Hi, I need you to design a small air gripper with two swinging jaws for our pick-and-place robots. We run these lines ourselves and pay for every repair, so our fitters must be able to change jaws and seals with hand tools and a bench press. Plan on 1,000 a year at no more than €120 each, assembled. A station makes about five million picks a year in dust and a little oil mist, at 0 to 60 °C, and I want two years between repairs.

The parts are dry, weigh up to 0.2 kg and are 27 mm across, give or take 1 mm. We hold them near the fingertips, with at least 15 mm of finger down their sides, while the robot accelerates at 10 m/s². The tips must open to 40 mm or more, but the open jaws can't be wider than 75 mm because of the next nest. The jaw travel itself should take about 0.03 s. Some stations bolt on pads of up to 30 g per finger, with two M5 screws 10.5 mm apart along the finger. Keep the body within 55 mm diameter, the whole thing within 130 mm length and 0.5 kg.

The robot plate is fixed: a 17 mm spigot 1 mm high, two screws 40 mm apart (M6 from behind or M5 from the jaw end), and a 4 mm dowel standing 5 mm proud at 16 mm radius. The jaws open square to the line of the screws, and the dowel sits at 45 degrees between the two. Air is 6 bar, 8 at most, from a 5/2 valve through two M5 fittings. It also has to take our stock cylinder switches, which need a T-slot with a 5.2 mm mouth, a 6.5 mm chamber and 5 mm total depth.

---

**What the grip has to be**

A 0.2 kg part at 10 m/s² on top of gravity pulls with 0.2 × 19.8 = 4 N. With a friction coefficient of 0.2, two fingers and a margin of 2, each finger must press with 4 × 2 / (2 × 0.2) = 20 N near its tip, at 6 bar. Strength is checked at 8 bar.

Five million picks a year put wear ahead of static strength. The jaws' loaded joints should be hardened steel, and the parts that wear must come out without scrapping the body.

**Bore and lever**

A piston pulls a 7 mm rod to close the jaws. The pivots are 23 mm apart and the drive points 2 mm off centre, so the lever is 9.5 mm. With a 20 mm bore the closing force is 276 mm² × 0.6 MPa × 0.9 for seal friction = 149 N. Each finger then gives 149 / 2 × 9.5 / 33 = 21 N at its very tip, 33 mm from its pivot, or 20 N after friction in the pivots. With the drive points 3 mm off centre the tip would get 19 N, or 18 N after friction, and the margin would be 1.8 instead of 2.

A 16 mm bore gives 13 N and fails. A 25 mm bore with the same 3 mm step to its flange seat would leave 0.75 mm of wall under the switch slots. So it is 20 mm.

**Turning 3 mm of stroke into 18 degrees**

One option is a rack on the rod and teeth on the jaws. But 18 degrees at 9.5 mm radius is 3 mm of arc, less than one tooth pitch at module 1, so gear cutting buys nothing. Instead, two 3 mm needle rollers cross the rod's head and run in open notches in the jaws. With the fingers parallel the notches lie 1.5 mm below the pivots, so the rollers pass pivot height halfway through the opening stroke. Each roller then slides only 0.21 mm along its notch; with the notch level with the pivot it would slide 0.5 mm.

At 3 mm of travel the tips stand 47 mm apart and the jaws are 62 mm wide. The piston can also go 0.5 mm past parallel. A 26 mm part, touched at the very tip, uses 0.14 mm of that, so the piston is still free and the part gets the full force.

At 8 bar each roller end carries 251 / 4 = 63 N, about 4 mm from its support: some 95 MPa of bending. The blow when the jaws close empty is worse. I estimate 550 MPa with 30 g pads, which is why the rollers are bearing steel and the air is throttled.

**A cylinder with no cap and no screws**

A through bore would need a cap, a seal and a retainer at the base, just where the robot's spigot and dowel go. I make the bore blind, machined from the jaw end. The base stays whole, and the floor is 5.5 mm thick over the spigot recess.

The open end is closed by two flanges. The acetal one carries the O-rings for bore and rod. The bronze one lies on it, closes both ring seats and guides the rod. At 8 bar the air pushes them out with 492 mm² × 0.8 MPa = 394 N. A circlip would hold that, but it needs a groove deep in the bore and one more piece. The jaws need a spacer between them anyway, so the spacer stands on the flanges and passes the thrust to the two pivot pins. The pressure on its core is 394 / (2 × 5 × 10.6) = 3.7 MPa, low for acetal.

If one jaw touches first and takes all the pull, the rod sees 220 N × 2 mm. Over the 43 mm between piston band and bronze bush that is 10 N of side load.

**Speed without hammering**

Each M5 port feeds the bore through a fixed 0.5 mm hole. Sonic air through it flows at about 30 cm³/s, and over a 3.1 cm² piston that is 0.1 m/s, so the 3 mm between open and parallel take about 0.03 s. This works only if little air is stored beyond the throttle. The piston's foot and long neck therefore fill much of the chambers. The neck is also the opening stop, and it lands on acetal. A separate sleeve on the rod would do the same, but it would have to be bonded there, and the rod O-ring would be shut in behind it.

**Materials and processes at a thousand a year**

The body is about 95 cm³: 0.26 kg in aluminium, or 0.75 kg in steel, which alone breaks the mass limit. It is turned from 6061-T6 bar, milled and anodised. A casting tool would be spread over few bodies, and the bore, slot and pivots would still be cut.

The jaws are 42CrMo4, milled soft, hardened, and ground on bore, flanks and gripping face. Rod, piston and flanges are turned, and the piston's foot gets two milled flats for a 10 mm spanner. Only the spacer gets a mould: its hollow, ribs and pegs would be slow to mill, and two identical halves make 2,000 shots a year from one tool. Its sole, side faces and pin holes are cut after moulding.

Pivot pins, rollers, O-rings, piston seal and guide band are bought to standard sizes. The magnet half rings are pressed to suit their groove.

**Pins that don't pinch the jaws**

Each jaw has 0.04 mm of room at each face between head, spacer and jaw, 0.16 mm in all. A pivot pin pressed through both cheeks of the slotted head would pull them together and use that up. So the port-side cheek is reamed 4.98 mm and holds the 5 m6 pin, while the other is 5.01 mm, a push fit. The port-side cheek lies on the anvil during pressing.

**Connections**

The 5.1 mm mounting holes pass M5 screws and are tapped M6 at the base. Two T-slots run along the flats, and a ferrite ring on the piston works the switches. The two air fittings sit in line on one side of the body, 32 mm apart; switch cables, where fitted, leave from the slots.

**Assembly and repair**

The rollers go into the rod. The flanges with their O-rings and the dressed piston follow from the threaded end, and the spacer halves close over the rod's head. Medium-strength threadlocker, on the thread alone, holds the piston and still gives way to a spanner. This cartridge drops into the body. Each jaw slides in from the side and its pin is pressed home. For repair the pins are driven on through the port side, and jaws and cartridge come out. To reach the rod O-ring, the fitter pulls the spacer halves apart, holds the rod's head by its flats and unscrews the piston; the flanges then slide off.

**Check against the brief**

- Grip for 0.2 kg: to be tested. At 6 bar it is 21 N at the very tip against 20 N, but friction in the pivots takes about 1 N of that. That leaves almost nothing over, so the force at the tip is to be measured too. If it is under 20 N, the lever must grow.
- Parts of 27 ± 1 mm: to be tested. Bare fingers close on all of them, but at the limits the fingers stand 1 to 2 degrees off parallel and press on one end of the part: a 26 mm part at the tip, a 28 mm part at its inner end. Whether they stay straight at 10 m/s² isn't shown; the grip test must include both.
- Finger down the part: met, 20 mm.
- Opening and open width: met with bare fingers, 47 mm and 62 mm. Pads and their screw heads use up some of both margins. Pads over 3.7 mm thick bring the opening under 40 mm, and any pad on the gripping face keeps the fingers off parallel on a 27 mm part, so the buyer must tell us the thickness, and the gripping faces of those jaws must be set back by it.
- Body diameter and length: met, 50 mm and 115 mm at the longest jaw position.
- Mass: met on estimates of 0.37 to 0.42 kg; to be weighed.
- Travel time: to be tested, about 0.03 s.
- Robot plate, fittings, pad screws and switch slots: met. The recess is 1.5 mm deep for the 1 mm spigot, the dowel hole 6 mm for 5 mm, and the slots measure 5.2, 6.5 and 5 mm. Whether the switches separate positions 3 mm apart is to be tested.
- 30 g pads: to be tested. There is no bumper; heavier pads need exhaust throttles. The jaws also jolt the rollers at every opening, so fatigue over ten million picks must be worked out before release.
- Two years between repairs: to be tested.
- Dust and oil mist: not shown for dust. NBR stands the oil, but the rod has no wiper; one must be added unless a life test in dust proves it needless.
- 0 to 60 °C: to be tested. Heat takes only about 0.01 mm of the side play, but tolerances and anodising may take most of the rest; their sum must be settled before the drawings go out.
- Repair by our fitters: met for jaws, pins, piston seal and both O-rings. How often the pressed pin holes in the aluminium can be reused is to be tested.
- €120: not costed. The blind bore, the single mould, bar stock and bought pins serve it; the check valve packed with each gripper adds to it.

Without a check valve the grip would be lost if the air failed, and the robot could throw the part. A pilot-operated one is therefore packed with each gripper, to go in the closing line with its pilot on the opening line. It has a hand vent, which the fitter must open before removing the pins, or trapped air could drive the cartridge out. No gripper runs on a robot without this valve.

design.py (build123d, millimetres) builds the pieces and their assembly, and ends with product, the parts list, where each made piece names the folder of its shop programs. Its other words: bodies: what moves as one, the first standing still; joins: how the copies of a body hold; joints: a tree, each at 0 in the pose drawn; flexible: thin and springy; stops: copies that meet at the end of a range; loops: pins that close a linkage; order: each copy with the way it comes from, and how far; show: about six seconds of the product at work; stands: false if it is held, hung or bolted down; mounted: what a wall, door or bench holds; along: threaded on before the wire is fixed; part_of: the larger machine; yearly: how many are made in a year; spec: the ratings, loads, sizes and flows of such a product; drives: what moves each axis; tools: tool points with their payload.

FILE: design.py
"""Round-body pneumatic gripper with two swinging jaws: 20 mm bore, double acting, 8 bar at most."""
from math import asin, atan, cos, degrees, hypot, pi, radians, sin, sqrt, tan

from build123d import *

# The gripper's own axes: Z from the base to the fingertips, X the way the jaws open, Y along the pins.

# Body
BODY_D = 50
ACROSS_FLATS = 42.5
SHOULDER_Z = 60
COLLAR_T = 2
BODY_CHAMFER = 0.5
HEAD_D = 43
HEAD_TOP = 93.5
DOME_R = 11
HEAD_ROOT_R = 1
HEAD_SLOT_W = 22.2
HEAD_BORE_D = 27.8
HEAD_BORE_TOP = HEAD_TOP - DOME_R + sqrt(DOME_R**2 - (HEAD_BORE_D / 2 - HEAD_D / 2 + DOME_R) ** 2)
FLUTE_D = 9.5
MOUNT_PITCH = 40
MOUNT_HOLE_D = 5.1
MOUNT_THREAD, MOUNT_THREAD_L = 6, 12  # M6 from the base
CENTRING_D, CENTRING_DEPTH = 17, 1.5  # H9 recess for the host's spigot
DOWEL_D, DOWEL_DEPTH, DOWEL_R, DOWEL_ANGLE = 4, 6, 16, 45  # H7 hole for the host's ISO 8734 pin, which clocks the gripper
DOWEL_DRILL_D, DOWEL_DRILL_L = 3.8, 7
DOWEL_AT = (DOWEL_R * cos(radians(DOWEL_ANGLE)), DOWEL_R * sin(radians(DOWEL_ANGLE)))
EDGE_BREAK = 0.3

# Cylinder
BORE_D = 20
FLOOR_Z = 7
SEAT_D = 26
LEAD_IN, LEAD_IN_L = 0.5, 1.2  # cones that take the seals into bore and seat
STROKE, OVERTRAVEL = 3, 0.5  # from parallel fingers to open, and on past parallel, so that the piston is free while it grips

# Air ports: M5 x 0.8 to ISO 16030
PORT_ANGLE = 30
PORT_Z = (11, 43)
SPOT_D, SPOT_DEPTH = 10, 1
PORT_THREAD, PORT_PITCH = 5, 0.8
PORT_THREAD_L, PORT_DRILL_L = 7, 11.5
AIRWAY_D = 0.5  # a fixed throttle, which keeps the piston under 0.25 m/s
DRILL_POINT = 140

# Standard T-slots for cylinder switches
SWITCH_MOUTH = 5.2
SWITCH_W, SWITCH_DEPTH, SWITCH_LIP = 6.5, 5, 1.5  # the chamber behind the lips
WINDOW_Z, WINDOW_L, WINDOW_W, WINDOW_R = 41, 11, 10.5, 2.5  # alike on both flats

# Pivots: hardened dowel pins to ISO 8734
PIVOT_X, PIVOT_Z = 11.5, 81.5
PIVOT_D, PIVOT_L, PIVOT_CHAMFER = 5, 32, 0.5
PIVOT_MOUTH_D = 5.6
PIVOT_PRESS, PIVOT_PLAY = 0.02, 0.04  # tight in the head's port-side cheek (m6 adds 0.004 to 0.012), free in the jaw
PIVOT_SLIP = 0.01  # a push fit in the label-side cheek, so that pressing a pin doesn't close the head on its jaw
SIDE_PLAY = 0.04  # at each face between head cheek, plate and jaw

# Drive pins: needle rollers to DIN 5402
DRIVE_X = 2
DRIVE_D, DRIVE_L = 3, 17.8
DRIVE_PRESS = 0.01  # in the rod's crosshead; the side plates shut them in as well
NOTCH_W = DRIVE_D + 0.06
DRIVE_Z = PIVOT_Z - STROKE / 2
LEVER = PIVOT_X - DRIVE_X

# Jaw, measured from its pivot
JAW_W, FORK_W = 17.5, 11.7
JAW_BACK = 10
FINGER_T = 8
FINGER_X = JAW_BACK - FINGER_T
TIP_Z, LEDGE_Z, ROOF_Z = 33, 13, 13.5
CHEEK_GAP = 2
NOSE_X = CHEEK_GAP / 2 - PIVOT_X
HEEL_CHAMFER = 5.5
JAW_BOTTOM, NOSE_CHAMFER = -9, 5
JAW_NOTCH_DEPTH = 2.8
FORK_ROOT_R = 0.5  # against cracks in the quench
TOOL_HOLE_D, TOOL_HOLE_PITCH, TOOL_HOLE_END = 5.3, 10.5, 5  # clearance for M5 to ISO 273, fine
TOOL_HOLE_Z = (TIP_Z - TOOL_HOLE_END, TIP_Z - TOOL_HOLE_END - TOOL_HOLE_PITCH)

# Support shell, measured from its foot
SHELL_Z, SHELL_TOP = SHOULDER_Z + 0.3, 93  # it stands on the guide flange, clear of the shoulder
SHELL_H, SHELL_PIVOT_Z = SHELL_TOP - SHELL_Z, PIVOT_Z - SHELL_Z
SHELL_PIVOTS = [(side * PIVOT_X, SHELL_PIVOT_Z) for side in (1, -1)]
DRAFT = 0.5
CORE_W, CORE_R = 46, 11.5
CORE_Y, PLATE_Y = 5.8, 8.9  # walls of the gap for a jaw cheek, at its foot
PLATE_W, PLATE_R = 37.5, 11.5
PLATE_BACK, LAND_Y = HEAD_SLOT_W / 2 - SIDE_PLAY, JAW_W / 2 + SIDE_PLAY
LAND_W, LAND_Z, LAND_TOP = 9, 10, 26  # thrust lands round the pivots, milled between these heights
SHELL_STOCK = 0.2  # on the moulding's back, lands and foot
MOULDED_BACK = PLATE_BACK + SHELL_STOCK
LENS_PLAY = 0.15
LENS_R = HEAD_BORE_D / 2 - LENS_PLAY
LENS_X = sqrt(LENS_R**2 - MOULDED_BACK**2)
PLATE_LEAD_IN = 0.5  # takes the plates into the head slot
SHELL_WALL, SHELL_RIB = 1.8, 1.2
HOLLOW_DEPTH = 3.8
BOSS_D, CORED_D, SHELL_PIN_D = 8.4, 4.5, 5.05
COLLAR_W, COLLAR_H, COLLAR_BORE = 13, 4, 9.5  # centres the shells on the guide flange's hub
WEB_W, WEB_T = 27, 2  # joins plate and core under the jaws; the milled sole is as wide
PIN_SLOT_W, PIN_SLOT_SPARE = 3.5, 0.4  # the drive pins pass clear, both through one window
PEG_X, PEG_Z, PEG_L, PEG_BOSS_D = 16.5, 7, 3, 3
PEG_PRESS, SOCKET_D, SOCKET_DEPTH, SOCKET_BOSS_D = 0.1, 2.4, 3.5, 5
LENS_POCKETS = 3
MOULD_R = 0.5  # inside corners of the moulding

# Flanges and their O-rings
CORD = 2
RING_SEAT_H = 2.6
FLANGE_RING_D = 22.5
FLANGE_T, GUIDE_FLANGE_T = 4.5, 3
FLANGE_D, FLANGE_BORE = SEAT_D - 0.2, 7.3
FLANGE_SEAT_D, ROD_SEAT_D = 22.8, 10.4
GUIDE_FLANGE_D, GUIDE_FLANGE_BORE = SEAT_D - 0.08, 7.05
HUB_D, GUIDE_L = 9.2, 7  # the rod's bush, one diameter long
FLANGE_Z = SHELL_Z - GUIDE_FLANGE_T - FLANGE_T  # air and the piston's neck both keep the flanges up against the support
SEAT_SPARE = 0.1  # room under them, so that the pivot pins go in
SEAT_Z = FLANGE_Z - SEAT_SPARE

# Piston, measured from its sole
PISTON_Z = FLOOR_Z + OVERTRAVEL
PISTON_D, PISTON_L = 19.6, FLANGE_Z - STROKE - PISTON_Z  # its neck is the opening stop
FOOT_D, FOOT_H, FOOT_FLATS = 12, 5, 10  # flats for a 10 mm spanner
CROWN_Z = 30
NECK_D = 14  # foot and neck fill the chambers, so that the throttles take hold
PISTON_CHAMFER = 0.5
BAND_GROOVE_Z, BAND_GROOVE_W, BAND_GROOVE_D = 8, 4.2, 17
BAND_W, BAND_PLAY, BAND_GAP = 4, 0.06, 1.5
SEAL_GROOVE_Z, SEAL_GROOVE_W, SEAL_GROOVE_D = 14, 2.5, 14
SEAL_W, SEAL_SQUEEZE, SEAL_FOLD_W, SEAL_FOLD_DEPTH, SEAL_LIP_R = 2.25, 0.2, 0.4, 1.2, 0.8
MAGNET_GROOVE_Z, MAGNET_GROOVE_W, MAGNET_GROOVE_D = 19, 5.2, 12
MAGNET_D, MAGNET_BORE, MAGNET_W, MAGNET_GAP = 19.4, 12.1, 5, 0.2
GROOVES = {"guide band": (BAND_GROOVE_Z, BAND_GROOVE_W, BAND_GROOVE_D), "seal": (SEAL_GROOVE_Z, SEAL_GROOVE_W, SEAL_GROOVE_D),
           "magnet": (MAGNET_GROOVE_Z, MAGNET_GROOVE_W, MAGNET_GROOVE_D)}
PILOT_L, PILOT_PLAY = 3.5, 0.03
PISTON_THREAD_L, PISTON_DRILL_L = 10.5, 13

# Rod, measured from its shoulder
ROD_D = 7
ROD_Z = PISTON_Z + PISTON_L - PILOT_L
ROD_PIN_Z = DRIVE_Z - ROD_Z
CROSSHEAD_D, CROSSHEAD_W, CROSSHEAD_H = 13.5, 7.2, 7
CROSSHEAD_Z = ROD_PIN_Z - CROSSHEAD_H / 2
ROD_L = CROSSHEAD_Z + CROSSHEAD_H
ROD_THREAD, ROD_PITCH, ROD_THREAD_L = 5, 0.8, 9
RELIEF_D, RELIEF_W = 3.8, 1.6  # thread relief
RUN_OUT_D, RUN_OUT_R = 6.6, 1  # for the grinding wheel, under the crosshead
CENTRE_D, CENTRE_ANGLE = 2, 60  # centre hole
ROD_CHAMFER = 0.5
ROD_LEAD_IN, ROD_LEAD_IN_L = 0.35, 1  # takes the rod into its O-ring

# Label
LABEL_L, LABEL_W, LABEL_R, LABEL_T, LABEL_Z = 37, 19, 3, 0.1, 28.5

BAR, MAX_BAR, PAYLOAD_KG, GRIP_POINT = 6, 8, 0.2, 30
STROKE_SECONDS = 0.03  # as the throttles set it; filling and venting take as long again
EFFICIENCY = 0.9  # what the seals' friction leaves
OPENING_AREA, CLOSING_AREA = pi / 4 * BORE_D**2, pi / 4 * (BORE_D**2 - ROD_D**2)
CLOSING_N, PEAK_N = (round(EFFICIENCY * CLOSING_AREA * bar / 10) for bar in (BAR, MAX_BAR))
FINGER_N = round(OPENING_AREA * MAX_BAR / 10 / 2 * LEVER / GRIP_POINT)  # the most that the air can put on a finger

STANDING = (Align.CENTER, Align.CENTER, Align.MIN)
HANGING = (Align.CENTER, Align.CENTER, Align.MAX)
FOOTED = (Align.CENTER, Align.MIN)
PORT_WAY = Vector(-sin(radians(PORT_ANGLE)), -cos(radians(PORT_ANGLE)), 0)


def across(y):
    """The plane at this y, with its x along X, its y along Z and its normal toward -Y."""
    return Plane.XZ.offset(-y)


def point_length(d, angle=DRILL_POINT):
    """Length of a drill's cone."""
    return d / 2 / tan(radians(angle / 2))


def swing(travel):
    """The angle by which a jaw stands open of parallel at this travel of the piston."""
    drop = PIVOT_Z - DRIVE_Z
    return degrees(atan((travel - drop) / LEVER) + asin(drop / hypot(LEVER, travel - drop)))


def corner(sketch, x, y):
    """The sketch's vertex at this place."""
    return sketch.vertices().sort_by_distance((x, y, 0))[0]


def make_body():
    r, head_r, c = BODY_D / 2, HEAD_D / 2, BODY_CHAMFER
    with BuildPart() as body:
        # Turned: barrel, domed head, blind bore, flange seat and centring recess
        with BuildSketch(Plane.XZ) as half:
            Polygon((0, CENTRING_DEPTH), (CENTRING_D / 2, CENTRING_DEPTH), (CENTRING_D / 2, EDGE_BREAK),
                    (CENTRING_D / 2 + EDGE_BREAK, 0), (r - c, 0), (r, c), (r, SHOULDER_Z - c), (r - c, SHOULDER_Z),
                    (head_r, SHOULDER_Z), (head_r, HEAD_TOP), (0, HEAD_TOP), align=None)
            fillet(corner(half, head_r, HEAD_TOP), DOME_R)
            fillet(corner(half, head_r, SHOULDER_Z), HEAD_ROOT_R)
            Polygon((0, FLOOR_Z), (BORE_D / 2, FLOOR_Z), (BORE_D / 2, SEAT_Z - LEAD_IN_L), (BORE_D / 2 + LEAD_IN, SEAT_Z),
                    (SEAT_D / 2, SEAT_Z), (SEAT_D / 2, SHOULDER_Z - LEAD_IN_L), (SEAT_D / 2 + LEAD_IN, SHOULDER_Z),
                    (HEAD_BORE_D / 2, SHOULDER_Z), (HEAD_BORE_D / 2, HEAD_BORE_TOP - EDGE_BREAK),
                    (HEAD_BORE_D / 2 + EDGE_BREAK + HEAD_TOP - HEAD_BORE_TOP, HEAD_TOP), (0, HEAD_TOP), align=None, mode=Mode.SUBTRACT)
        revolve(axis=Axis.Z)

        # Head slot, and the flutes that pass the mounting screws' heads
        with BuildSketch(Plane.XY.offset(SHOULDER_Z)):
            Rectangle(BODY_D, HEAD_SLOT_W)
            with GridLocations(0, MOUNT_PITCH, 1, 2):
                Circle(FLUTE_D / 2)
        extrude(amount=HEAD_TOP - SHOULDER_Z, mode=Mode.SUBTRACT)
        with GridLocations(0, MOUNT_PITCH, 1, 2):
            Cylinder(MOUNT_HOLE_D / 2, SHOULDER_Z, align=STANDING, mode=Mode.SUBTRACT)
            Cylinder(MOUNT_THREAD / 2, MOUNT_THREAD_L, align=STANDING, mode=Mode.SUBTRACT)

        # Dowel hole in the base
        with Locations(Plane(DOWEL_AT, z_dir=(0, 0, -1))):
            CounterSinkHole(DOWEL_D / 2, DOWEL_D / 2 + EDGE_BREAK, DOWEL_DEPTH, 90)
            Cylinder(DOWEL_DRILL_D / 2, DOWEL_DRILL_L, align=HANGING, mode=Mode.SUBTRACT)
            with Locations((0, 0, -DOWEL_DRILL_L)):
                Cone(0, DOWEL_DRILL_D / 2, point_length(DOWEL_DRILL_D), align=HANGING, mode=Mode.SUBTRACT)

        # Flats up to the collar, each with a switch slot and its window
        for side in (1, -1):
            flat = Plane((side * ACROSS_FLATS / 2, 0, 0), x_dir=(0, side, 0), z_dir=(side, 0, 0))
            with BuildSketch(flat):
                Rectangle(BODY_D, SHOULDER_Z - COLLAR_T, align=FOOTED)
            extrude(amount=r, mode=Mode.SUBTRACT)
            with BuildSketch(flat.offset(-SWITCH_DEPTH)):
                Rectangle(SWITCH_MOUTH, SHOULDER_Z, align=FOOTED)
                with Locations((0, WINDOW_Z)):
                    RectangleRounded(WINDOW_W, WINDOW_L, WINDOW_R)
            extrude(amount=r, mode=Mode.SUBTRACT)
            with BuildSketch(flat.offset(-SWITCH_DEPTH)):
                Rectangle(SWITCH_W, SHOULDER_Z, align=FOOTED)
            extrude(amount=SWITCH_DEPTH - SWITCH_LIP, mode=Mode.SUBTRACT)

        # Pivot holes, in line through both cheeks, with a counterbore and a lead-in down to each end of the pins
        for side, hole_d in ((1, PIVOT_D + PIVOT_SLIP), (-1, PIVOT_D - PIVOT_PRESS)):
            with Locations(*[Plane((x, side * PIVOT_L / 2, PIVOT_Z), z_dir=(0, side, 0)) for x in (PIVOT_X, -PIVOT_X)]):
                CounterSinkHole(hole_d / 2, PIVOT_MOUTH_D / 2, PIVOT_L / 2, 90)
                Cylinder(PIVOT_MOUTH_D / 2, r, align=STANDING, mode=Mode.SUBTRACT)

        # Ports: the lower one opens the jaws, the upper one closes them
        drill_d = PORT_THREAD - PORT_PITCH
        for z in PORT_Z:
            with Locations(Plane(PORT_WAY * (r - SPOT_DEPTH) + Vector(0, 0, z), z_dir=PORT_WAY)):
                Cylinder(SPOT_D / 2, 2 * SPOT_DEPTH, align=STANDING, mode=Mode.SUBTRACT)
                Cylinder(PORT_THREAD / 2, PORT_THREAD_L, align=HANGING, mode=Mode.SUBTRACT)
                Cylinder(drill_d / 2, PORT_DRILL_L, align=HANGING, mode=Mode.SUBTRACT)
                Cylinder(AIRWAY_D / 2, r - BORE_D / 4, align=HANGING, mode=Mode.SUBTRACT)
                with Locations((0, 0, -PORT_DRILL_L)):
                    Cone(0, drill_d / 2, point_length(drill_d), align=HANGING, mode=Mode.SUBTRACT)
    return body.part


def make_jaw():
    with BuildPart() as jaw:
        # Blank, its nose relieved so that the jaws pass each other as they open
        with BuildSketch(Plane.XZ) as side:
            Polygon((NOSE_X, JAW_BOTTOM), (JAW_BACK, JAW_BOTTOM), (JAW_BACK, TIP_Z), (NOSE_X, TIP_Z), align=None)
            chamfer(corner(side, NOSE_X, JAW_BOTTOM), NOSE_CHAMFER)
            chamfer(corner(side, JAW_BACK, JAW_BOTTOM), HEEL_CHAMFER)
            chamfer(corner(side, JAW_BACK, TIP_Z), EDGE_BREAK)
        extrude(amount=JAW_W / 2, both=True)
        flanks = jaw.faces().filter_by(Axis.Y)
        chamfer(flanks.edges(), EDGE_BREAK)

        # Gripping face and ledge, notch for the drive pin, pivot bore
        with BuildSketch(Plane.XZ):
            with Locations((FINGER_X, LEDGE_Z)):
                Rectangle(FINGER_X - NOSE_X, TIP_Z - LEDGE_Z, align=(Align.MAX, Align.MIN))
            with Locations((NOSE_X, DRIVE_Z - PIVOT_Z)):
                Rectangle(JAW_NOTCH_DEPTH, NOTCH_W, align=(Align.MIN, Align.CENTER))
            Circle((PIVOT_D + PIVOT_PLAY) / 2)
        extrude(amount=JAW_W / 2, both=True, mode=Mode.SUBTRACT)

        # Fork over the support's core
        with BuildSketch(Plane.YZ) as fork:
            with Locations((0, JAW_BOTTOM)):
                Rectangle(FORK_W, ROOF_Z - JAW_BOTTOM, align=FOOTED)
            fillet(fork.vertices().group_by(Axis.Y)[-1], FORK_ROOT_R)
        extrude(amount=PIVOT_X, both=True, mode=Mode.SUBTRACT)

        # Lead-ins for the core, the drive pin and the pivot pin
        with BuildSketch(Plane.XY.offset(JAW_BOTTOM)):
            with Locations(*[(NOSE_X, side * FORK_W / 2) for side in (1, -1)]):
                RegularPolygon(EDGE_BREAK, 4)
        extrude(amount=TIP_Z - JAW_BOTTOM, mode=Mode.SUBTRACT)
        with BuildSketch(Plane.XZ):
            with Locations(*[(NOSE_X, DRIVE_Z - PIVOT_Z + side * NOTCH_W / 2) for side in (1, -1)]):
                RegularPolygon(EDGE_BREAK, 4)
        extrude(amount=JAW_W / 2, both=True, mode=Mode.SUBTRACT)
        rims = jaw.edges().filter_by(GeomType.CIRCLE).group_by(Axis.Y)
        chamfer(rims[0] + rims[-1], EDGE_BREAK)

        # Holes for the tooling's screws
        with BuildSketch(Plane.YZ.offset(FINGER_X)):
            with Locations(*[(0, z) for z in TOOL_HOLE_Z]):
                Circle(TOOL_HOLE_D / 2)
        extrude(amount=FINGER_T, mode=Mode.SUBTRACT)
    return jaw.part


def arch(width, height, radius):
    """An outline that stands on its base, with both upper corners rounded."""
    with BuildSketch() as outline:
        Rectangle(width, height, align=FOOTED)
        fillet(outline.vertices().group_by(Axis.Y)[-1], radius)
    return outline.sketch


def cheek_gap(top, foot=0):
    """Section (y, z) of the drafted gap between core and plate, between two heights."""
    low, high = (z * tan(radians(DRAFT)) for z in (foot, top))
    return (CORE_Y - low, foot), (PLATE_Y + low, foot), (PLATE_Y + high, top), (CORE_Y - high, top)


def land_section():
    """Section (y, z) of a thrust land as moulded, drafted like the plate that it stands on."""
    face = LAND_Y - SHELL_STOCK
    return (face - LAND_TOP * tan(radians(DRAFT)), 0), (PLATE_Y, 0), (PLATE_Y + SHELL_WALL, LAND_TOP), (face, LAND_TOP)


def make_shell_moulding():
    pocket_pitch = (SHELL_H - SHELL_WALL) / LENS_POCKETS
    core = arch(CORE_W, SHELL_H, CORE_R)
    hollow = arch(CORE_W - 2 * SHELL_WALL, SHELL_H - 2 * SHELL_WALL, CORE_R - SHELL_WALL)
    plate = arch(PLATE_W, SHELL_H, PLATE_R)
    sole_rise = CORE_Y * tan(radians(DRAFT))
    with BuildPart() as shell:
        # Side plate, with the lens that fills the head's bore, and a lead-in along its foot
        with BuildSketch(across(PLATE_Y)):
            add(plate)
        extrude(amount=PLATE_Y - LENS_R, taper=DRAFT)
        with BuildSketch():
            with Locations((0, MOULDED_BACK)):
                Rectangle(CORE_W, LENS_R, align=FOOTED)
            Circle(LENS_R, mode=Mode.SUBTRACT)
        extrude(amount=SHELL_H, mode=Mode.SUBTRACT)
        with BuildSketch(across(MOULDED_BACK)):
            with Locations(*[(0, SHELL_WALL + k * pocket_pitch) for k in range(LENS_POCKETS)]):
                Rectangle(2 * LENS_R, pocket_pitch - SHELL_WALL, align=FOOTED)
        extrude(amount=-LENS_R, mode=Mode.SUBTRACT)
        with BuildSketch(Plane.YZ.offset(LENS_X), Plane.YZ.offset(-LENS_X - PLATE_W)):
            with Locations((MOULDED_BACK, 0)):
                RegularPolygon(SHELL_STOCK + PLATE_LEAD_IN, 4)
        extrude(amount=PLATE_W, mode=Mode.SUBTRACT)

        # Half of the core, hollow toward its twin
        with BuildSketch(across(CORE_Y)):
            add(core)
        extrude(amount=CORE_Y, taper=DRAFT)
        with BuildSketch(Plane.XZ):
            with Locations((0, SHELL_WALL)):
                add(hollow)
        extrude(amount=-HOLLOW_DEPTH, taper=DRAFT, mode=Mode.SUBTRACT)

        # Ribs that carry the flanges' thrust up to the pivot bosses, collar, bosses
        with BuildSketch(across(HOLLOW_DEPTH)):
            with Locations(*[(x, SHELL_WALL / 2) for x, z in SHELL_PIVOTS]):
                Rectangle(SHELL_RIB, SHELL_PIVOT_Z, align=FOOTED)
            with Locations((0, SHELL_WALL / 2)):
                Rectangle(COLLAR_W, COLLAR_H, align=FOOTED)
        extrude(amount=HOLLOW_DEPTH, taper=DRAFT)
        with BuildSketch(across(HOLLOW_DEPTH)):
            with Locations(*SHELL_PIVOTS):
                Circle(BOSS_D / 2)
            with Locations((PEG_X, PEG_Z)):
                Circle(PEG_BOSS_D / 2)
            with Locations((-PEG_X, PEG_Z)):
                Circle(SOCKET_BOSS_D / 2)
        extrude(amount=HOLLOW_DEPTH, taper=DRAFT)
        fillet(shell.edges().filter_by_position(Axis.Y, HOLLOW_DEPTH - 0.01, HOLLOW_DEPTH + 0.01).filter_by(Plane.XZ), MOULD_R)

        # Gap for the jaw cheeks, and the web across its foot
        with BuildSketch(Plane.YZ):
            Polygon(*cheek_gap(SHELL_H), align=None)
        extrude(amount=CORE_W / 2, both=True, mode=Mode.SUBTRACT)
        with BuildSketch(Plane.YZ):
            Polygon(*cheek_gap(2 * WEB_T), align=None)
            with BuildSketch(Plane.XY, mode=Mode.PRIVATE) as root:
                Polygon(*cheek_gap(SHELL_H, WEB_T), align=None)
                fillet(root.vertices().sort_by(Axis.Y)[:2], MOULD_R)
            add(root.sketch, mode=Mode.SUBTRACT)
        extrude(amount=WEB_W / 2, both=True)

        # Thrust lands on the plate
        with BuildSketch(*[Plane.YZ.offset(x) for x, z in SHELL_PIVOTS]):
            Polygon(*land_section(), align=None)
        extrude(amount=LAND_W / 2, both=True)

        # Stock on the sole, and the bore for the guide flange's hub
        with BuildSketch(Plane.YZ):
            Polygon((0, sole_rise - SHELL_STOCK), (CORE_Y, -SHELL_STOCK), (PLATE_Y, -SHELL_STOCK), (PLATE_Y, SHELL_STOCK), (0, SHELL_STOCK), align=None)
        extrude(amount=WEB_W / 2, both=True)
        Cylinder(COLLAR_BORE / 2, 2 * (COLLAR_H + SHELL_WALL), mode=Mode.SUBTRACT)

        # Cored pivot holes, window for the drive pins, peg and socket
        with BuildSketch(Plane.XZ):
            with Locations(*SHELL_PIVOTS):
                Circle(CORED_D / 2)
        extrude(amount=-LENS_R, mode=Mode.SUBTRACT)
        with BuildSketch(Plane.XZ):
            with Locations((0, SHELL_PIVOT_Z - OVERTRAVEL / 2)):
                RectangleRounded(2 * DRIVE_X + PIN_SLOT_W, STROKE + OVERTRAVEL + 2 * PIN_SLOT_SPARE + PIN_SLOT_W, PIN_SLOT_W / 2)
        extrude(amount=-CORE_Y, mode=Mode.SUBTRACT)
        with Locations(Plane.XZ * Pos(-PEG_X, PEG_Z)):
            CounterSinkHole(SOCKET_D / 2, SOCKET_D / 2 + EDGE_BREAK, SOCKET_DEPTH, 90)
        with BuildSketch(Plane.XZ):
            with Locations((PEG_X, PEG_Z)):
                Circle((SOCKET_D + PEG_PRESS) / 2)
        extrude(amount=PEG_L)

        # Lead-ins on the peg, and where the pivot pins enter the plate and the core
        mouths = [rim for rim in shell.edges().filter_by(GeomType.CIRCLE) if abs(rim.radius - CORED_D / 2) < 0.01]
        for y, stock in ((0, 0), (MOULDED_BACK, SHELL_STOCK)):
            chamfer([rim for rim in mouths if abs(rim.arc_center.Y - y) < 0.01], (SHELL_PIN_D - CORED_D) / 2 + stock + EDGE_BREAK)
        chamfer(shell.faces().sort_by(Axis.Y)[0].edges(), EDGE_BREAK)
    return shell.part


def make_support_shell():
    moulding = make_shell_moulding()
    with BuildPart() as shell:
        add(moulding)

        # Milled: the back beside the lens, and the lands, which together set the jaws' side play
        with BuildSketch(across(PLATE_BACK)):
            with GridLocations(2 * LENS_X + PLATE_W, 0, 2, 1):
                Rectangle(PLATE_W, SHELL_H, align=FOOTED)
        extrude(amount=-LENS_R, mode=Mode.SUBTRACT)
        with BuildSketch(across(LAND_Y)):
            with Locations((0, LAND_Z)):
                Rectangle(PLATE_W, SHELL_H, align=FOOTED)
        extrude(amount=2 * SHELL_STOCK, mode=Mode.SUBTRACT)

        # Milled sole and reamed pivot holes, which together hold the flanges down
        Box(CORE_W, 2 * LENS_R, 2 * SHELL_STOCK, align=HANGING, mode=Mode.SUBTRACT)
        with BuildSketch(Plane.XZ):
            with Locations(*SHELL_PIVOTS):
                Circle(SHELL_PIN_D / 2)
        extrude(amount=-LENS_R, mode=Mode.SUBTRACT)
    return shell.part


def make_piston():
    drill_d = ROD_THREAD - ROD_PITCH
    pilot_z = PISTON_L - PILOT_L
    with BuildPart() as piston:
        with BuildSketch(Plane.XZ) as half:
            Polygon((0, 0), (FOOT_D / 2, 0), (FOOT_D / 2, FOOT_H), (PISTON_D / 2, FOOT_H), (PISTON_D / 2, CROWN_Z),
                    (NECK_D / 2, CROWN_Z), (NECK_D / 2, PISTON_L), (0, PISTON_L), align=None)
            outer = [(FOOT_D, 0), (PISTON_D, FOOT_H), (PISTON_D, CROWN_Z), (NECK_D, PISTON_L)]
            chamfer([corner(half, d / 2, z) for d, z in outer], PISTON_CHAMFER)
            for z, w, d in GROOVES.values():
                with Locations((d / 2, z)):
                    Rectangle(PISTON_D / 2, w, align=Align.MIN, mode=Mode.SUBTRACT)
        revolve(axis=Axis.Z)

        # Two flats on the foot, for a spanner
        with BuildSketch():
            with GridLocations(0, FOOT_FLATS + FOOT_D, 1, 2):
                Rectangle(FOOT_D, FOOT_D)
        extrude(amount=FOOT_H, mode=Mode.SUBTRACT)

        # Pilot and thread for the rod
        with Locations((0, 0, PISTON_L)):
            CounterSinkHole((ROD_D + PILOT_PLAY) / 2, (ROD_D + PILOT_PLAY) / 2 + EDGE_BREAK, PILOT_L, 90)
        with Locations((0, 0, pilot_z)):
            Cylinder(ROD_THREAD / 2, PISTON_THREAD_L, align=HANGING, mode=Mode.SUBTRACT)
            Cylinder(drill_d / 2, PISTON_DRILL_L, align=HANGING, mode=Mode.SUBTRACT)
        with Locations((0, 0, pilot_z - PISTON_DRILL_L)):
            Cone(0, drill_d / 2, point_length(drill_d), align=HANGING, mode=Mode.SUBTRACT)
    return piston.part


def make_rod():
    with BuildPart() as rod:
        with BuildSketch(Plane.XZ) as half:
            Polygon((0, point_length(CENTRE_D, CENTRE_ANGLE) - ROD_THREAD_L), (CENTRE_D / 2, -ROD_THREAD_L), (ROD_THREAD / 2, -ROD_THREAD_L),
                    (ROD_THREAD / 2, -RELIEF_W), (RELIEF_D / 2, -RELIEF_W), (RELIEF_D / 2, 0), (ROD_D / 2 - ROD_LEAD_IN, 0),
                    (ROD_D / 2, ROD_LEAD_IN_L), (ROD_D / 2, CROSSHEAD_Z - RUN_OUT_R), (RUN_OUT_D / 2 + RUN_OUT_R, CROSSHEAD_Z),
                    (CROSSHEAD_D / 2, CROSSHEAD_Z), (CROSSHEAD_D / 2, ROD_L), (0, ROD_L), align=None)
            ends = [(ROD_THREAD, -ROD_THREAD_L), (CROSSHEAD_D, CROSSHEAD_Z), (CROSSHEAD_D, ROD_L)]
            chamfer([corner(half, d / 2, z) for d, z in ends], ROD_CHAMFER)
            with Locations((RUN_OUT_D / 2 + RUN_OUT_R, CROSSHEAD_Z - RUN_OUT_R)):
                Circle(RUN_OUT_R, mode=Mode.SUBTRACT)
        revolve(axis=Axis.Z)

        # Crosshead: two flats, and a reamed hole for each drive pin
        with BuildSketch(Plane.XY.offset(ROD_L)):
            with GridLocations(0, CROSSHEAD_W + CROSSHEAD_D, 1, 2):
                Rectangle(CROSSHEAD_D, CROSSHEAD_D)
        extrude(amount=-CROSSHEAD_H - RUN_OUT_R, mode=Mode.SUBTRACT)
        hole_r = (DRIVE_D - DRIVE_PRESS) / 2
        with Locations(*[Plane((x, CROSSHEAD_W / 2, ROD_PIN_Z), z_dir=(0, 1, 0)) for x in (DRIVE_X, -DRIVE_X)]):
            CounterSinkHole(hole_r, hole_r + EDGE_BREAK, CROSSHEAD_W, 90)
    return rod.part


def make_sealing_flange():
    step_z = FLANGE_T - RING_SEAT_H
    with BuildPart() as flange:
        # Both O-ring seats open upward; the guide flange closes them
        with BuildSketch(Plane.XZ) as half:
            Polygon((FLANGE_BORE / 2, 0), (FLANGE_D / 2, 0), (FLANGE_D / 2, step_z), (FLANGE_SEAT_D / 2, step_z),
                    (FLANGE_SEAT_D / 2, FLANGE_T), (ROD_SEAT_D / 2, FLANGE_T), (ROD_SEAT_D / 2, step_z),
                    (FLANGE_BORE / 2, step_z), align=None)
            lead_ins = [(FLANGE_D, 0), (FLANGE_SEAT_D, FLANGE_T), (ROD_SEAT_D, FLANGE_T)]
            chamfer([corner(half, d / 2, z) for d, z in lead_ins], EDGE_BREAK)
        revolve(axis=Axis.Z)
    return flange.part


def make_guide_flange():
    with BuildPart() as flange:
        Cylinder(GUIDE_FLANGE_D / 2, GUIDE_FLANGE_T, align=STANDING)
        chamfer(flange.faces().sort_by(Axis.Z)[-1].edges(), EDGE_BREAK)
        Cylinder(HUB_D / 2, GUIDE_L, align=STANDING)
        Hole(GUIDE_FLANGE_BORE / 2)
        chamfer(flange.faces().sort_by(Axis.Z)[-1].edges(), EDGE_BREAK)
    return flange.part


def make_guide_band():
    with BuildPart() as band:
        Cylinder((BORE_D - BAND_PLAY) / 2, BAND_W)
        Hole(BAND_GROOVE_D / 2)
        Box(BORE_D, BAND_GAP, BAND_W, align=(Align.MIN, Align.CENTER, Align.CENTER), mode=Mode.SUBTRACT)
    return band.part


def make_piston_seal():
    # Drawn free, to its catalogue's groove
    inner, outer = SEAL_GROOVE_D / 2 - SEAL_SQUEEZE, BORE_D / 2 + SEAL_SQUEEZE
    with BuildPart() as seal:
        # Z section: two round lips on a folded web
        with BuildSketch(Plane.XZ):
            with Locations(((inner + outer) / 2, 0)):
                RectangleRounded(outer - inner, SEAL_W, SEAL_LIP_R)
                for side in (1, -1):
                    with Locations((side * (SEAL_FOLD_W + SEAL_SQUEEZE), side * (SEAL_W - SEAL_FOLD_DEPTH) / 2)):
                        Rectangle(SEAL_FOLD_W, SEAL_FOLD_DEPTH, mode=Mode.SUBTRACT)
        revolve(axis=Axis.Z)
    return seal.part


def make_magnet_half():
    with BuildPart() as half:
        Cylinder(MAGNET_D / 2, MAGNET_W, align=STANDING)
        Hole(MAGNET_BORE / 2)
        split(bisect_by=Plane.YZ.offset(MAGNET_GAP / 2))
    return half.part


def make_o_ring(bore):
    with BuildPart() as ring:
        Torus((bore + CORD) / 2, CORD / 2)
    return ring.part


def make_pin(d, length, end):
    with BuildPart() as pin:
        Cylinder(d / 2, length, rotation=(90, 0, 0))
        chamfer(pin.edges().filter_by(GeomType.CIRCLE), end)
    return pin.part


def make_label():
    with BuildPart() as label:
        with BuildSketch():
            Circle(BODY_D / 2 + LABEL_T)
            Circle(BODY_D / 2, mode=Mode.SUBTRACT)
        extrude(amount=LABEL_L, both=True)
        with BuildSketch(Plane.XZ):
            RectangleRounded(BODY_D * sin(LABEL_W / BODY_D), LABEL_L, LABEL_R)
        extrude(amount=-BODY_D, mode=Mode.INTERSECT)
    return label.part


LYING = Location((0, 0, BODY_D / 2), (90, 0, 0))


def put(x=0, z=0, turn=0):
    """A place on the gripper's own axes, turned about its length."""
    return LYING * Rot(0, 0, turn) * Pos(x, 0, z)


def at(x, y, z):
    return [x, -z, y + BODY_D / 2]


def way(x, y, z):
    return [x, -z, y]


def by_port(z, radius):
    """A point on a port's axis."""
    return at(PORT_WAY.X * radius, PORT_WAY.Y * radius, z)


if __name__ == "__main__":
    jaw, shell, magnet = make_jaw(), make_support_shell(), make_magnet_half()
    pivot_pin = make_pin(PIVOT_D, PIVOT_L, PIVOT_CHAMFER)
    drive_pin = make_pin(DRIVE_D, DRIVE_L, EDGE_BREAK)
    ring_z = FLANGE_Z + FLANGE_T - RING_SEAT_H / 2
    assembly = Compound(children=[
        put() * make_body(),  # Body-1
        put(z=LABEL_Z) * make_label(),  # Label-1
        put(z=PISTON_Z) * make_piston(),  # Piston-1
        put(z=PISTON_Z + BAND_GROOVE_Z + BAND_GROOVE_W / 2) * make_guide_band(),  # Guide band-1
        put(z=PISTON_Z + SEAL_GROOVE_Z + SEAL_GROOVE_W / 2) * make_piston_seal(),  # Piston seal-1
        *[put(z=PISTON_Z + MAGNET_GROOVE_Z, turn=turn) * magnet for turn in (0, 180)],  # Magnet half
        put(z=ROD_Z) * make_rod(),  # Rod-1
        put(z=FLANGE_Z) * make_sealing_flange(),  # Sealing flange-1
        put(z=ring_z) * make_o_ring(FLANGE_RING_D),  # Flange O-ring-1
        put(z=ring_z) * make_o_ring(ROD_D),  # Rod O-ring-1
        put(z=FLANGE_Z + FLANGE_T) * make_guide_flange(),  # Guide flange-1
        *[put(z=SHELL_Z, turn=turn) * shell for turn in (0, 180)],  # Support shell
        *[put(DRIVE_X, DRIVE_Z, turn) * drive_pin for turn in (0, 180)],  # Drive pin
        *[put(PIVOT_X, PIVOT_Z, turn) * jaw for turn in (0, 180)],  # Jaw
        *[put(PIVOT_X, PIVOT_Z, turn) * pivot_pin for turn in (0, 180)],  # Pivot pin
    ])

OUT, IN, UP, DOWN, RIGHT, LEFT = way(0, 0, 1), way(0, 0, -1), way(0, 1, 0), way(0, -1, 0), way(1, 0, 0), way(-1, 0, 0)
SHUT, OPEN = swing(-OVERTRAVEL), swing(STROKE)

product = {
    "name": "Round-body pneumatic two-jaw gripper",
    "yearly": 1000,
    "pieces": {
        "Body": {"folder": "body", "material": "aluminium 6061-T6", "finish": "black anodised"},
        "Jaw": {"folder": "jaw", "material": "alloy steel 42CrMo4", "finish": "blackened steel", "inside": "steel"},
        "Support shell": {"folder": "support_shell", "material": "acetal (POM)", "finish": "#4c535c plastic"},
        "Piston": {"folder": "piston", "material": "aluminium 6061-T6", "finish": "grey anodised",
                   "threads": [{"male": False, "d": ROD_THREAD, "pitch": ROD_PITCH, "from": [0, 0, PISTON_L - PILOT_L],
                                "to": [0, 0, PISTON_L - PILOT_L - PISTON_THREAD_L]}]},
        "Rod": {"folder": "rod", "material": "stainless steel 420", "finish": "stainless steel",
                "threads": [{"male": True, "d": ROD_THREAD, "pitch": ROD_PITCH, "from": [0, 0, -RELIEF_W], "to": [0, 0, -ROD_THREAD_L]}]},
        "Sealing flange": {"folder": "sealing_flange", "material": "acetal (POM)", "finish": "white plastic"},
        "Guide flange": {"folder": "guide_flange", "material": "phosphor bronze", "finish": "bronze"},
        "Pivot pin": {"bought": f"hardened dowel pin ISO 8734 {PIVOT_D} m6 x {PIVOT_L}", "material": "bearing steel 100Cr6", "finish": "steel", "grams": 4.9},
        "Drive pin": {"bought": f"hardened needle roller DIN 5402 {DRIVE_D} x {DRIVE_L}, gauge 0/-2 um", "material": "bearing steel 100Cr6", "finish": "steel", "grams": 1},
        "Guide band": {"bought": f"split piston guide ring {BORE_D} x {BAND_GROOVE_D} x {BAND_W} POM", "material": "acetal (POM)",
                       "finish": "white plastic", "grams": 0.5, "flexible": True},
        "Piston seal": {"bought": f"pneumatic piston seal PZ {BORE_D} x {SEAL_GROOVE_D} x {SEAL_W} NBR", "material": "rubber NBR", "finish": "black rubber", "grams": 0.4},
        # Magnet makers press these to the groove's size; it is no catalogue's number
        "Magnet half": {"bought": f"bonded ferrite piston magnet, half ring {MAGNET_D} x {MAGNET_BORE} x {MAGNET_W}", "material": "ferrite", "finish": "#4a3b32 plastic", "grams": 1.6},
        "Flange O-ring": {"bought": f"ORING {FLANGE_RING_D}x{CORD}", "material": "rubber NBR"},
        "Rod O-ring": {"bought": f"ORING {ROD_D}x{CORD}", "material": "rubber NBR"},
        "Label": {"bought": f"blank self-adhesive polyester label {LABEL_L} x {LABEL_W}", "material": "PET", "finish": "#d5e2e8 plastic", "grams": 0.1},
    },
    "bodies": {
        "body": ["Body-1"],
        "piston": ["Piston-1", "Guide band-1", "Piston seal-1", "Magnet half-1", "Magnet half-2", "Rod-1", "Drive pin-1", "Drive pin-2"],
        "right jaw": ["Jaw-1"],
        "left jaw": ["Jaw-2"],
    },
    "joins": [
        ["Pivot pin-1", "Body-1", "press"],
        ["Pivot pin-2", "Body-1", "press"],
        ["Drive pin-1", "Rod-1", "press"],
        ["Drive pin-2", "Rod-1", "press"],
        ["Support shell-1", "Support shell-2", "press"],  # each one's peg in the other's socket, until the pivot pins lock them
        ["Rod-1", "Piston-1", "glue"],  # medium-strength threadlocker on the M5 thread alone, which a spanner breaks
        ["Magnet half-1", "Piston-1", "glue"],
        ["Magnet half-2", "Piston-1", "glue"],
        ["Label-1", "Body-1", "glue"],
    ],
    "joints": [
        {"name": "piston", "type": "slide", "on": "body", "moves": "piston", "at": at(0, 0, SHOULDER_Z), "axis": OUT, "range": [-OVERTRAVEL, STROKE]},
        {"name": "right jaw", "type": "hinge", "on": "body", "moves": "right jaw", "at": at(PIVOT_X, 0, PIVOT_Z), "axis": UP, "range": [SHUT, OPEN]},
        {"name": "left jaw", "type": "hinge", "on": "body", "moves": "left jaw", "at": at(-PIVOT_X, 0, PIVOT_Z), "axis": DOWN, "range": [SHUT, OPEN]},
    ],
    "loops": [
        {"between": ["right jaw", "piston"], "type": "slot", "at": at(DRIVE_X, 0, DRIVE_Z), "axis": UP, "along": RIGHT},
        {"between": ["left jaw", "piston"], "type": "slot", "at": at(-DRIVE_X, 0, DRIVE_Z), "axis": UP, "along": LEFT},
    ],
    "stops": [
        {"joint": "piston", "at": -OVERTRAVEL, "between": ["Piston-1", "Body-1"]},
        {"joint": "piston", "at": STROKE, "between": ["Piston-1", "Sealing flange-1"]},
    ],
    # Supply: air at 6 bar (8 at most) from the host's 5/2 valve, by the two ports. The closing line runs through the check valve
    # packed with each gripper, which isn't among the pieces above. Nothing is electric, so there are no cables.
    "drives": [{"joint": "piston", "by": ["Body-1", "Piston-1"], "rated": CLOSING_N, "peak": PEAK_N,
                "speed": round((STROKE + OVERTRAVEL) / STROKE_SECONDS), "brake": False}],
    "tools": [{"on": "Jaw-1", "at": at(PIVOT_X + FINGER_X, 0, PIVOT_Z + GRIP_POINT), "payload_kg": PAYLOAD_KG}],
    "order": [
        {"put": ["Body-1"]},
        {"group": "cartridge", "steps": [
            {"put": ["Rod-1"]},
            {"put": ["Drive pin-1", "Drive pin-2"], "from": UP, "travel": 20},
            {"put": ["Guide flange-1"], "from": IN, "travel": 40},
            {"group": "gland", "steps": [
                {"put": ["Sealing flange-1"]},
                {"put": ["Flange O-ring-1", "Rod O-ring-1"], "from": OUT, "travel": 10},
            ]},
            {"put": ["@gland"], "from": IN, "travel": 40},
            {"group": "sealed piston", "steps": [
                {"put": ["Piston-1"]},
                {"put": ["Magnet half-1"], "from": RIGHT, "travel": 15},
                {"put": ["Magnet half-2"], "from": LEFT, "travel": 15},
                {"put": ["Piston seal-1"], "from": IN, "travel": 20},
                {"put": ["Guide band-1"], "from": IN, "travel": 15},
            ]},
            {"put": ["@sealed piston"], "from": IN, "travel": 20},  # screwed on by its foot, 1 N m, with the rod held by its flats
            {"put": ["Support shell-1"], "from": UP, "travel": 20},
            {"put": ["Support shell-2"], "from": DOWN, "travel": 20},
        ]},
        {"put": ["@cartridge"], "from": OUT, "travel": 95},
        # Each jaw goes in until its notch's floor meets the drive pin, and is held by its finger while the pivot pin's chamfer centres it
        # The pins go in from the label side, with the port-side cheek lying on the press's anvil
        {"put": ["Jaw-1"], "from": RIGHT, "travel": 30},
        {"put": ["Pivot pin-1"], "from": UP, "travel": 45},
        {"put": ["Jaw-2"], "from": LEFT, "travel": 30},
        {"put": ["Pivot pin-2"], "from": UP, "travel": 45},
        {"put": ["Label-1"], "from": UP, "travel": 10},
    ],
    "show": [
        {"move": {"piston": STROKE}, "seconds": 1.2},
        {"move": {"piston": STROKE}, "seconds": 0.5},
        {"move": {"piston": 0}, "seconds": 1.2},
        {"move": {"piston": 0}, "seconds": 0.7},
        {"move": {"piston": STROKE}, "seconds": 0.6},
        {"move": {"piston": -OVERTRAVEL}, "seconds": 0.6},
        {"move": {"piston": STROKE}, "seconds": 0.6},
        {"move": {"piston": 0}, "seconds": 0.6},
    ],
    "stands": False,
    "mounted": ["Body-1"],
    "part_of": "pick-and-place robot",
    "spec": {
        "grams": 370,
        "size": [BODY_D, PIVOT_Z + TIP_Z, BODY_D],
        "mates": [["Body-1", "M5"], ["Body-1", "M6"]],
        "work": [{"drive": "piston", "by": "fluid", "out": "right jaw", "travel": OPEN - SHUT, "newtons": round(CLOSING_N / 2 * LEVER), "rated": CLOSING_N}],
        "flows": [{"of": "air", "bar": MAX_BAR, "in": by_port(z, BODY_D / 2 - 2 * SPOT_DEPTH), "out": by_port(z, (BORE_D + NECK_D) / 4), "bore": AIRWAY_D}
                  for z in PORT_Z],
        "loads": [
            {"in": "Body-1", "bar": MAX_BAR},
            {"joint": "piston", "newtons": round(OPENING_AREA * MAX_BAR / 10)},
            {"on": "Jaw-1", "newtons": FINGER_N, "way": RIGHT,
             "at": at(PIVOT_X + FINGER_X, 0, PIVOT_Z + GRIP_POINT)},
        ],
    },
}
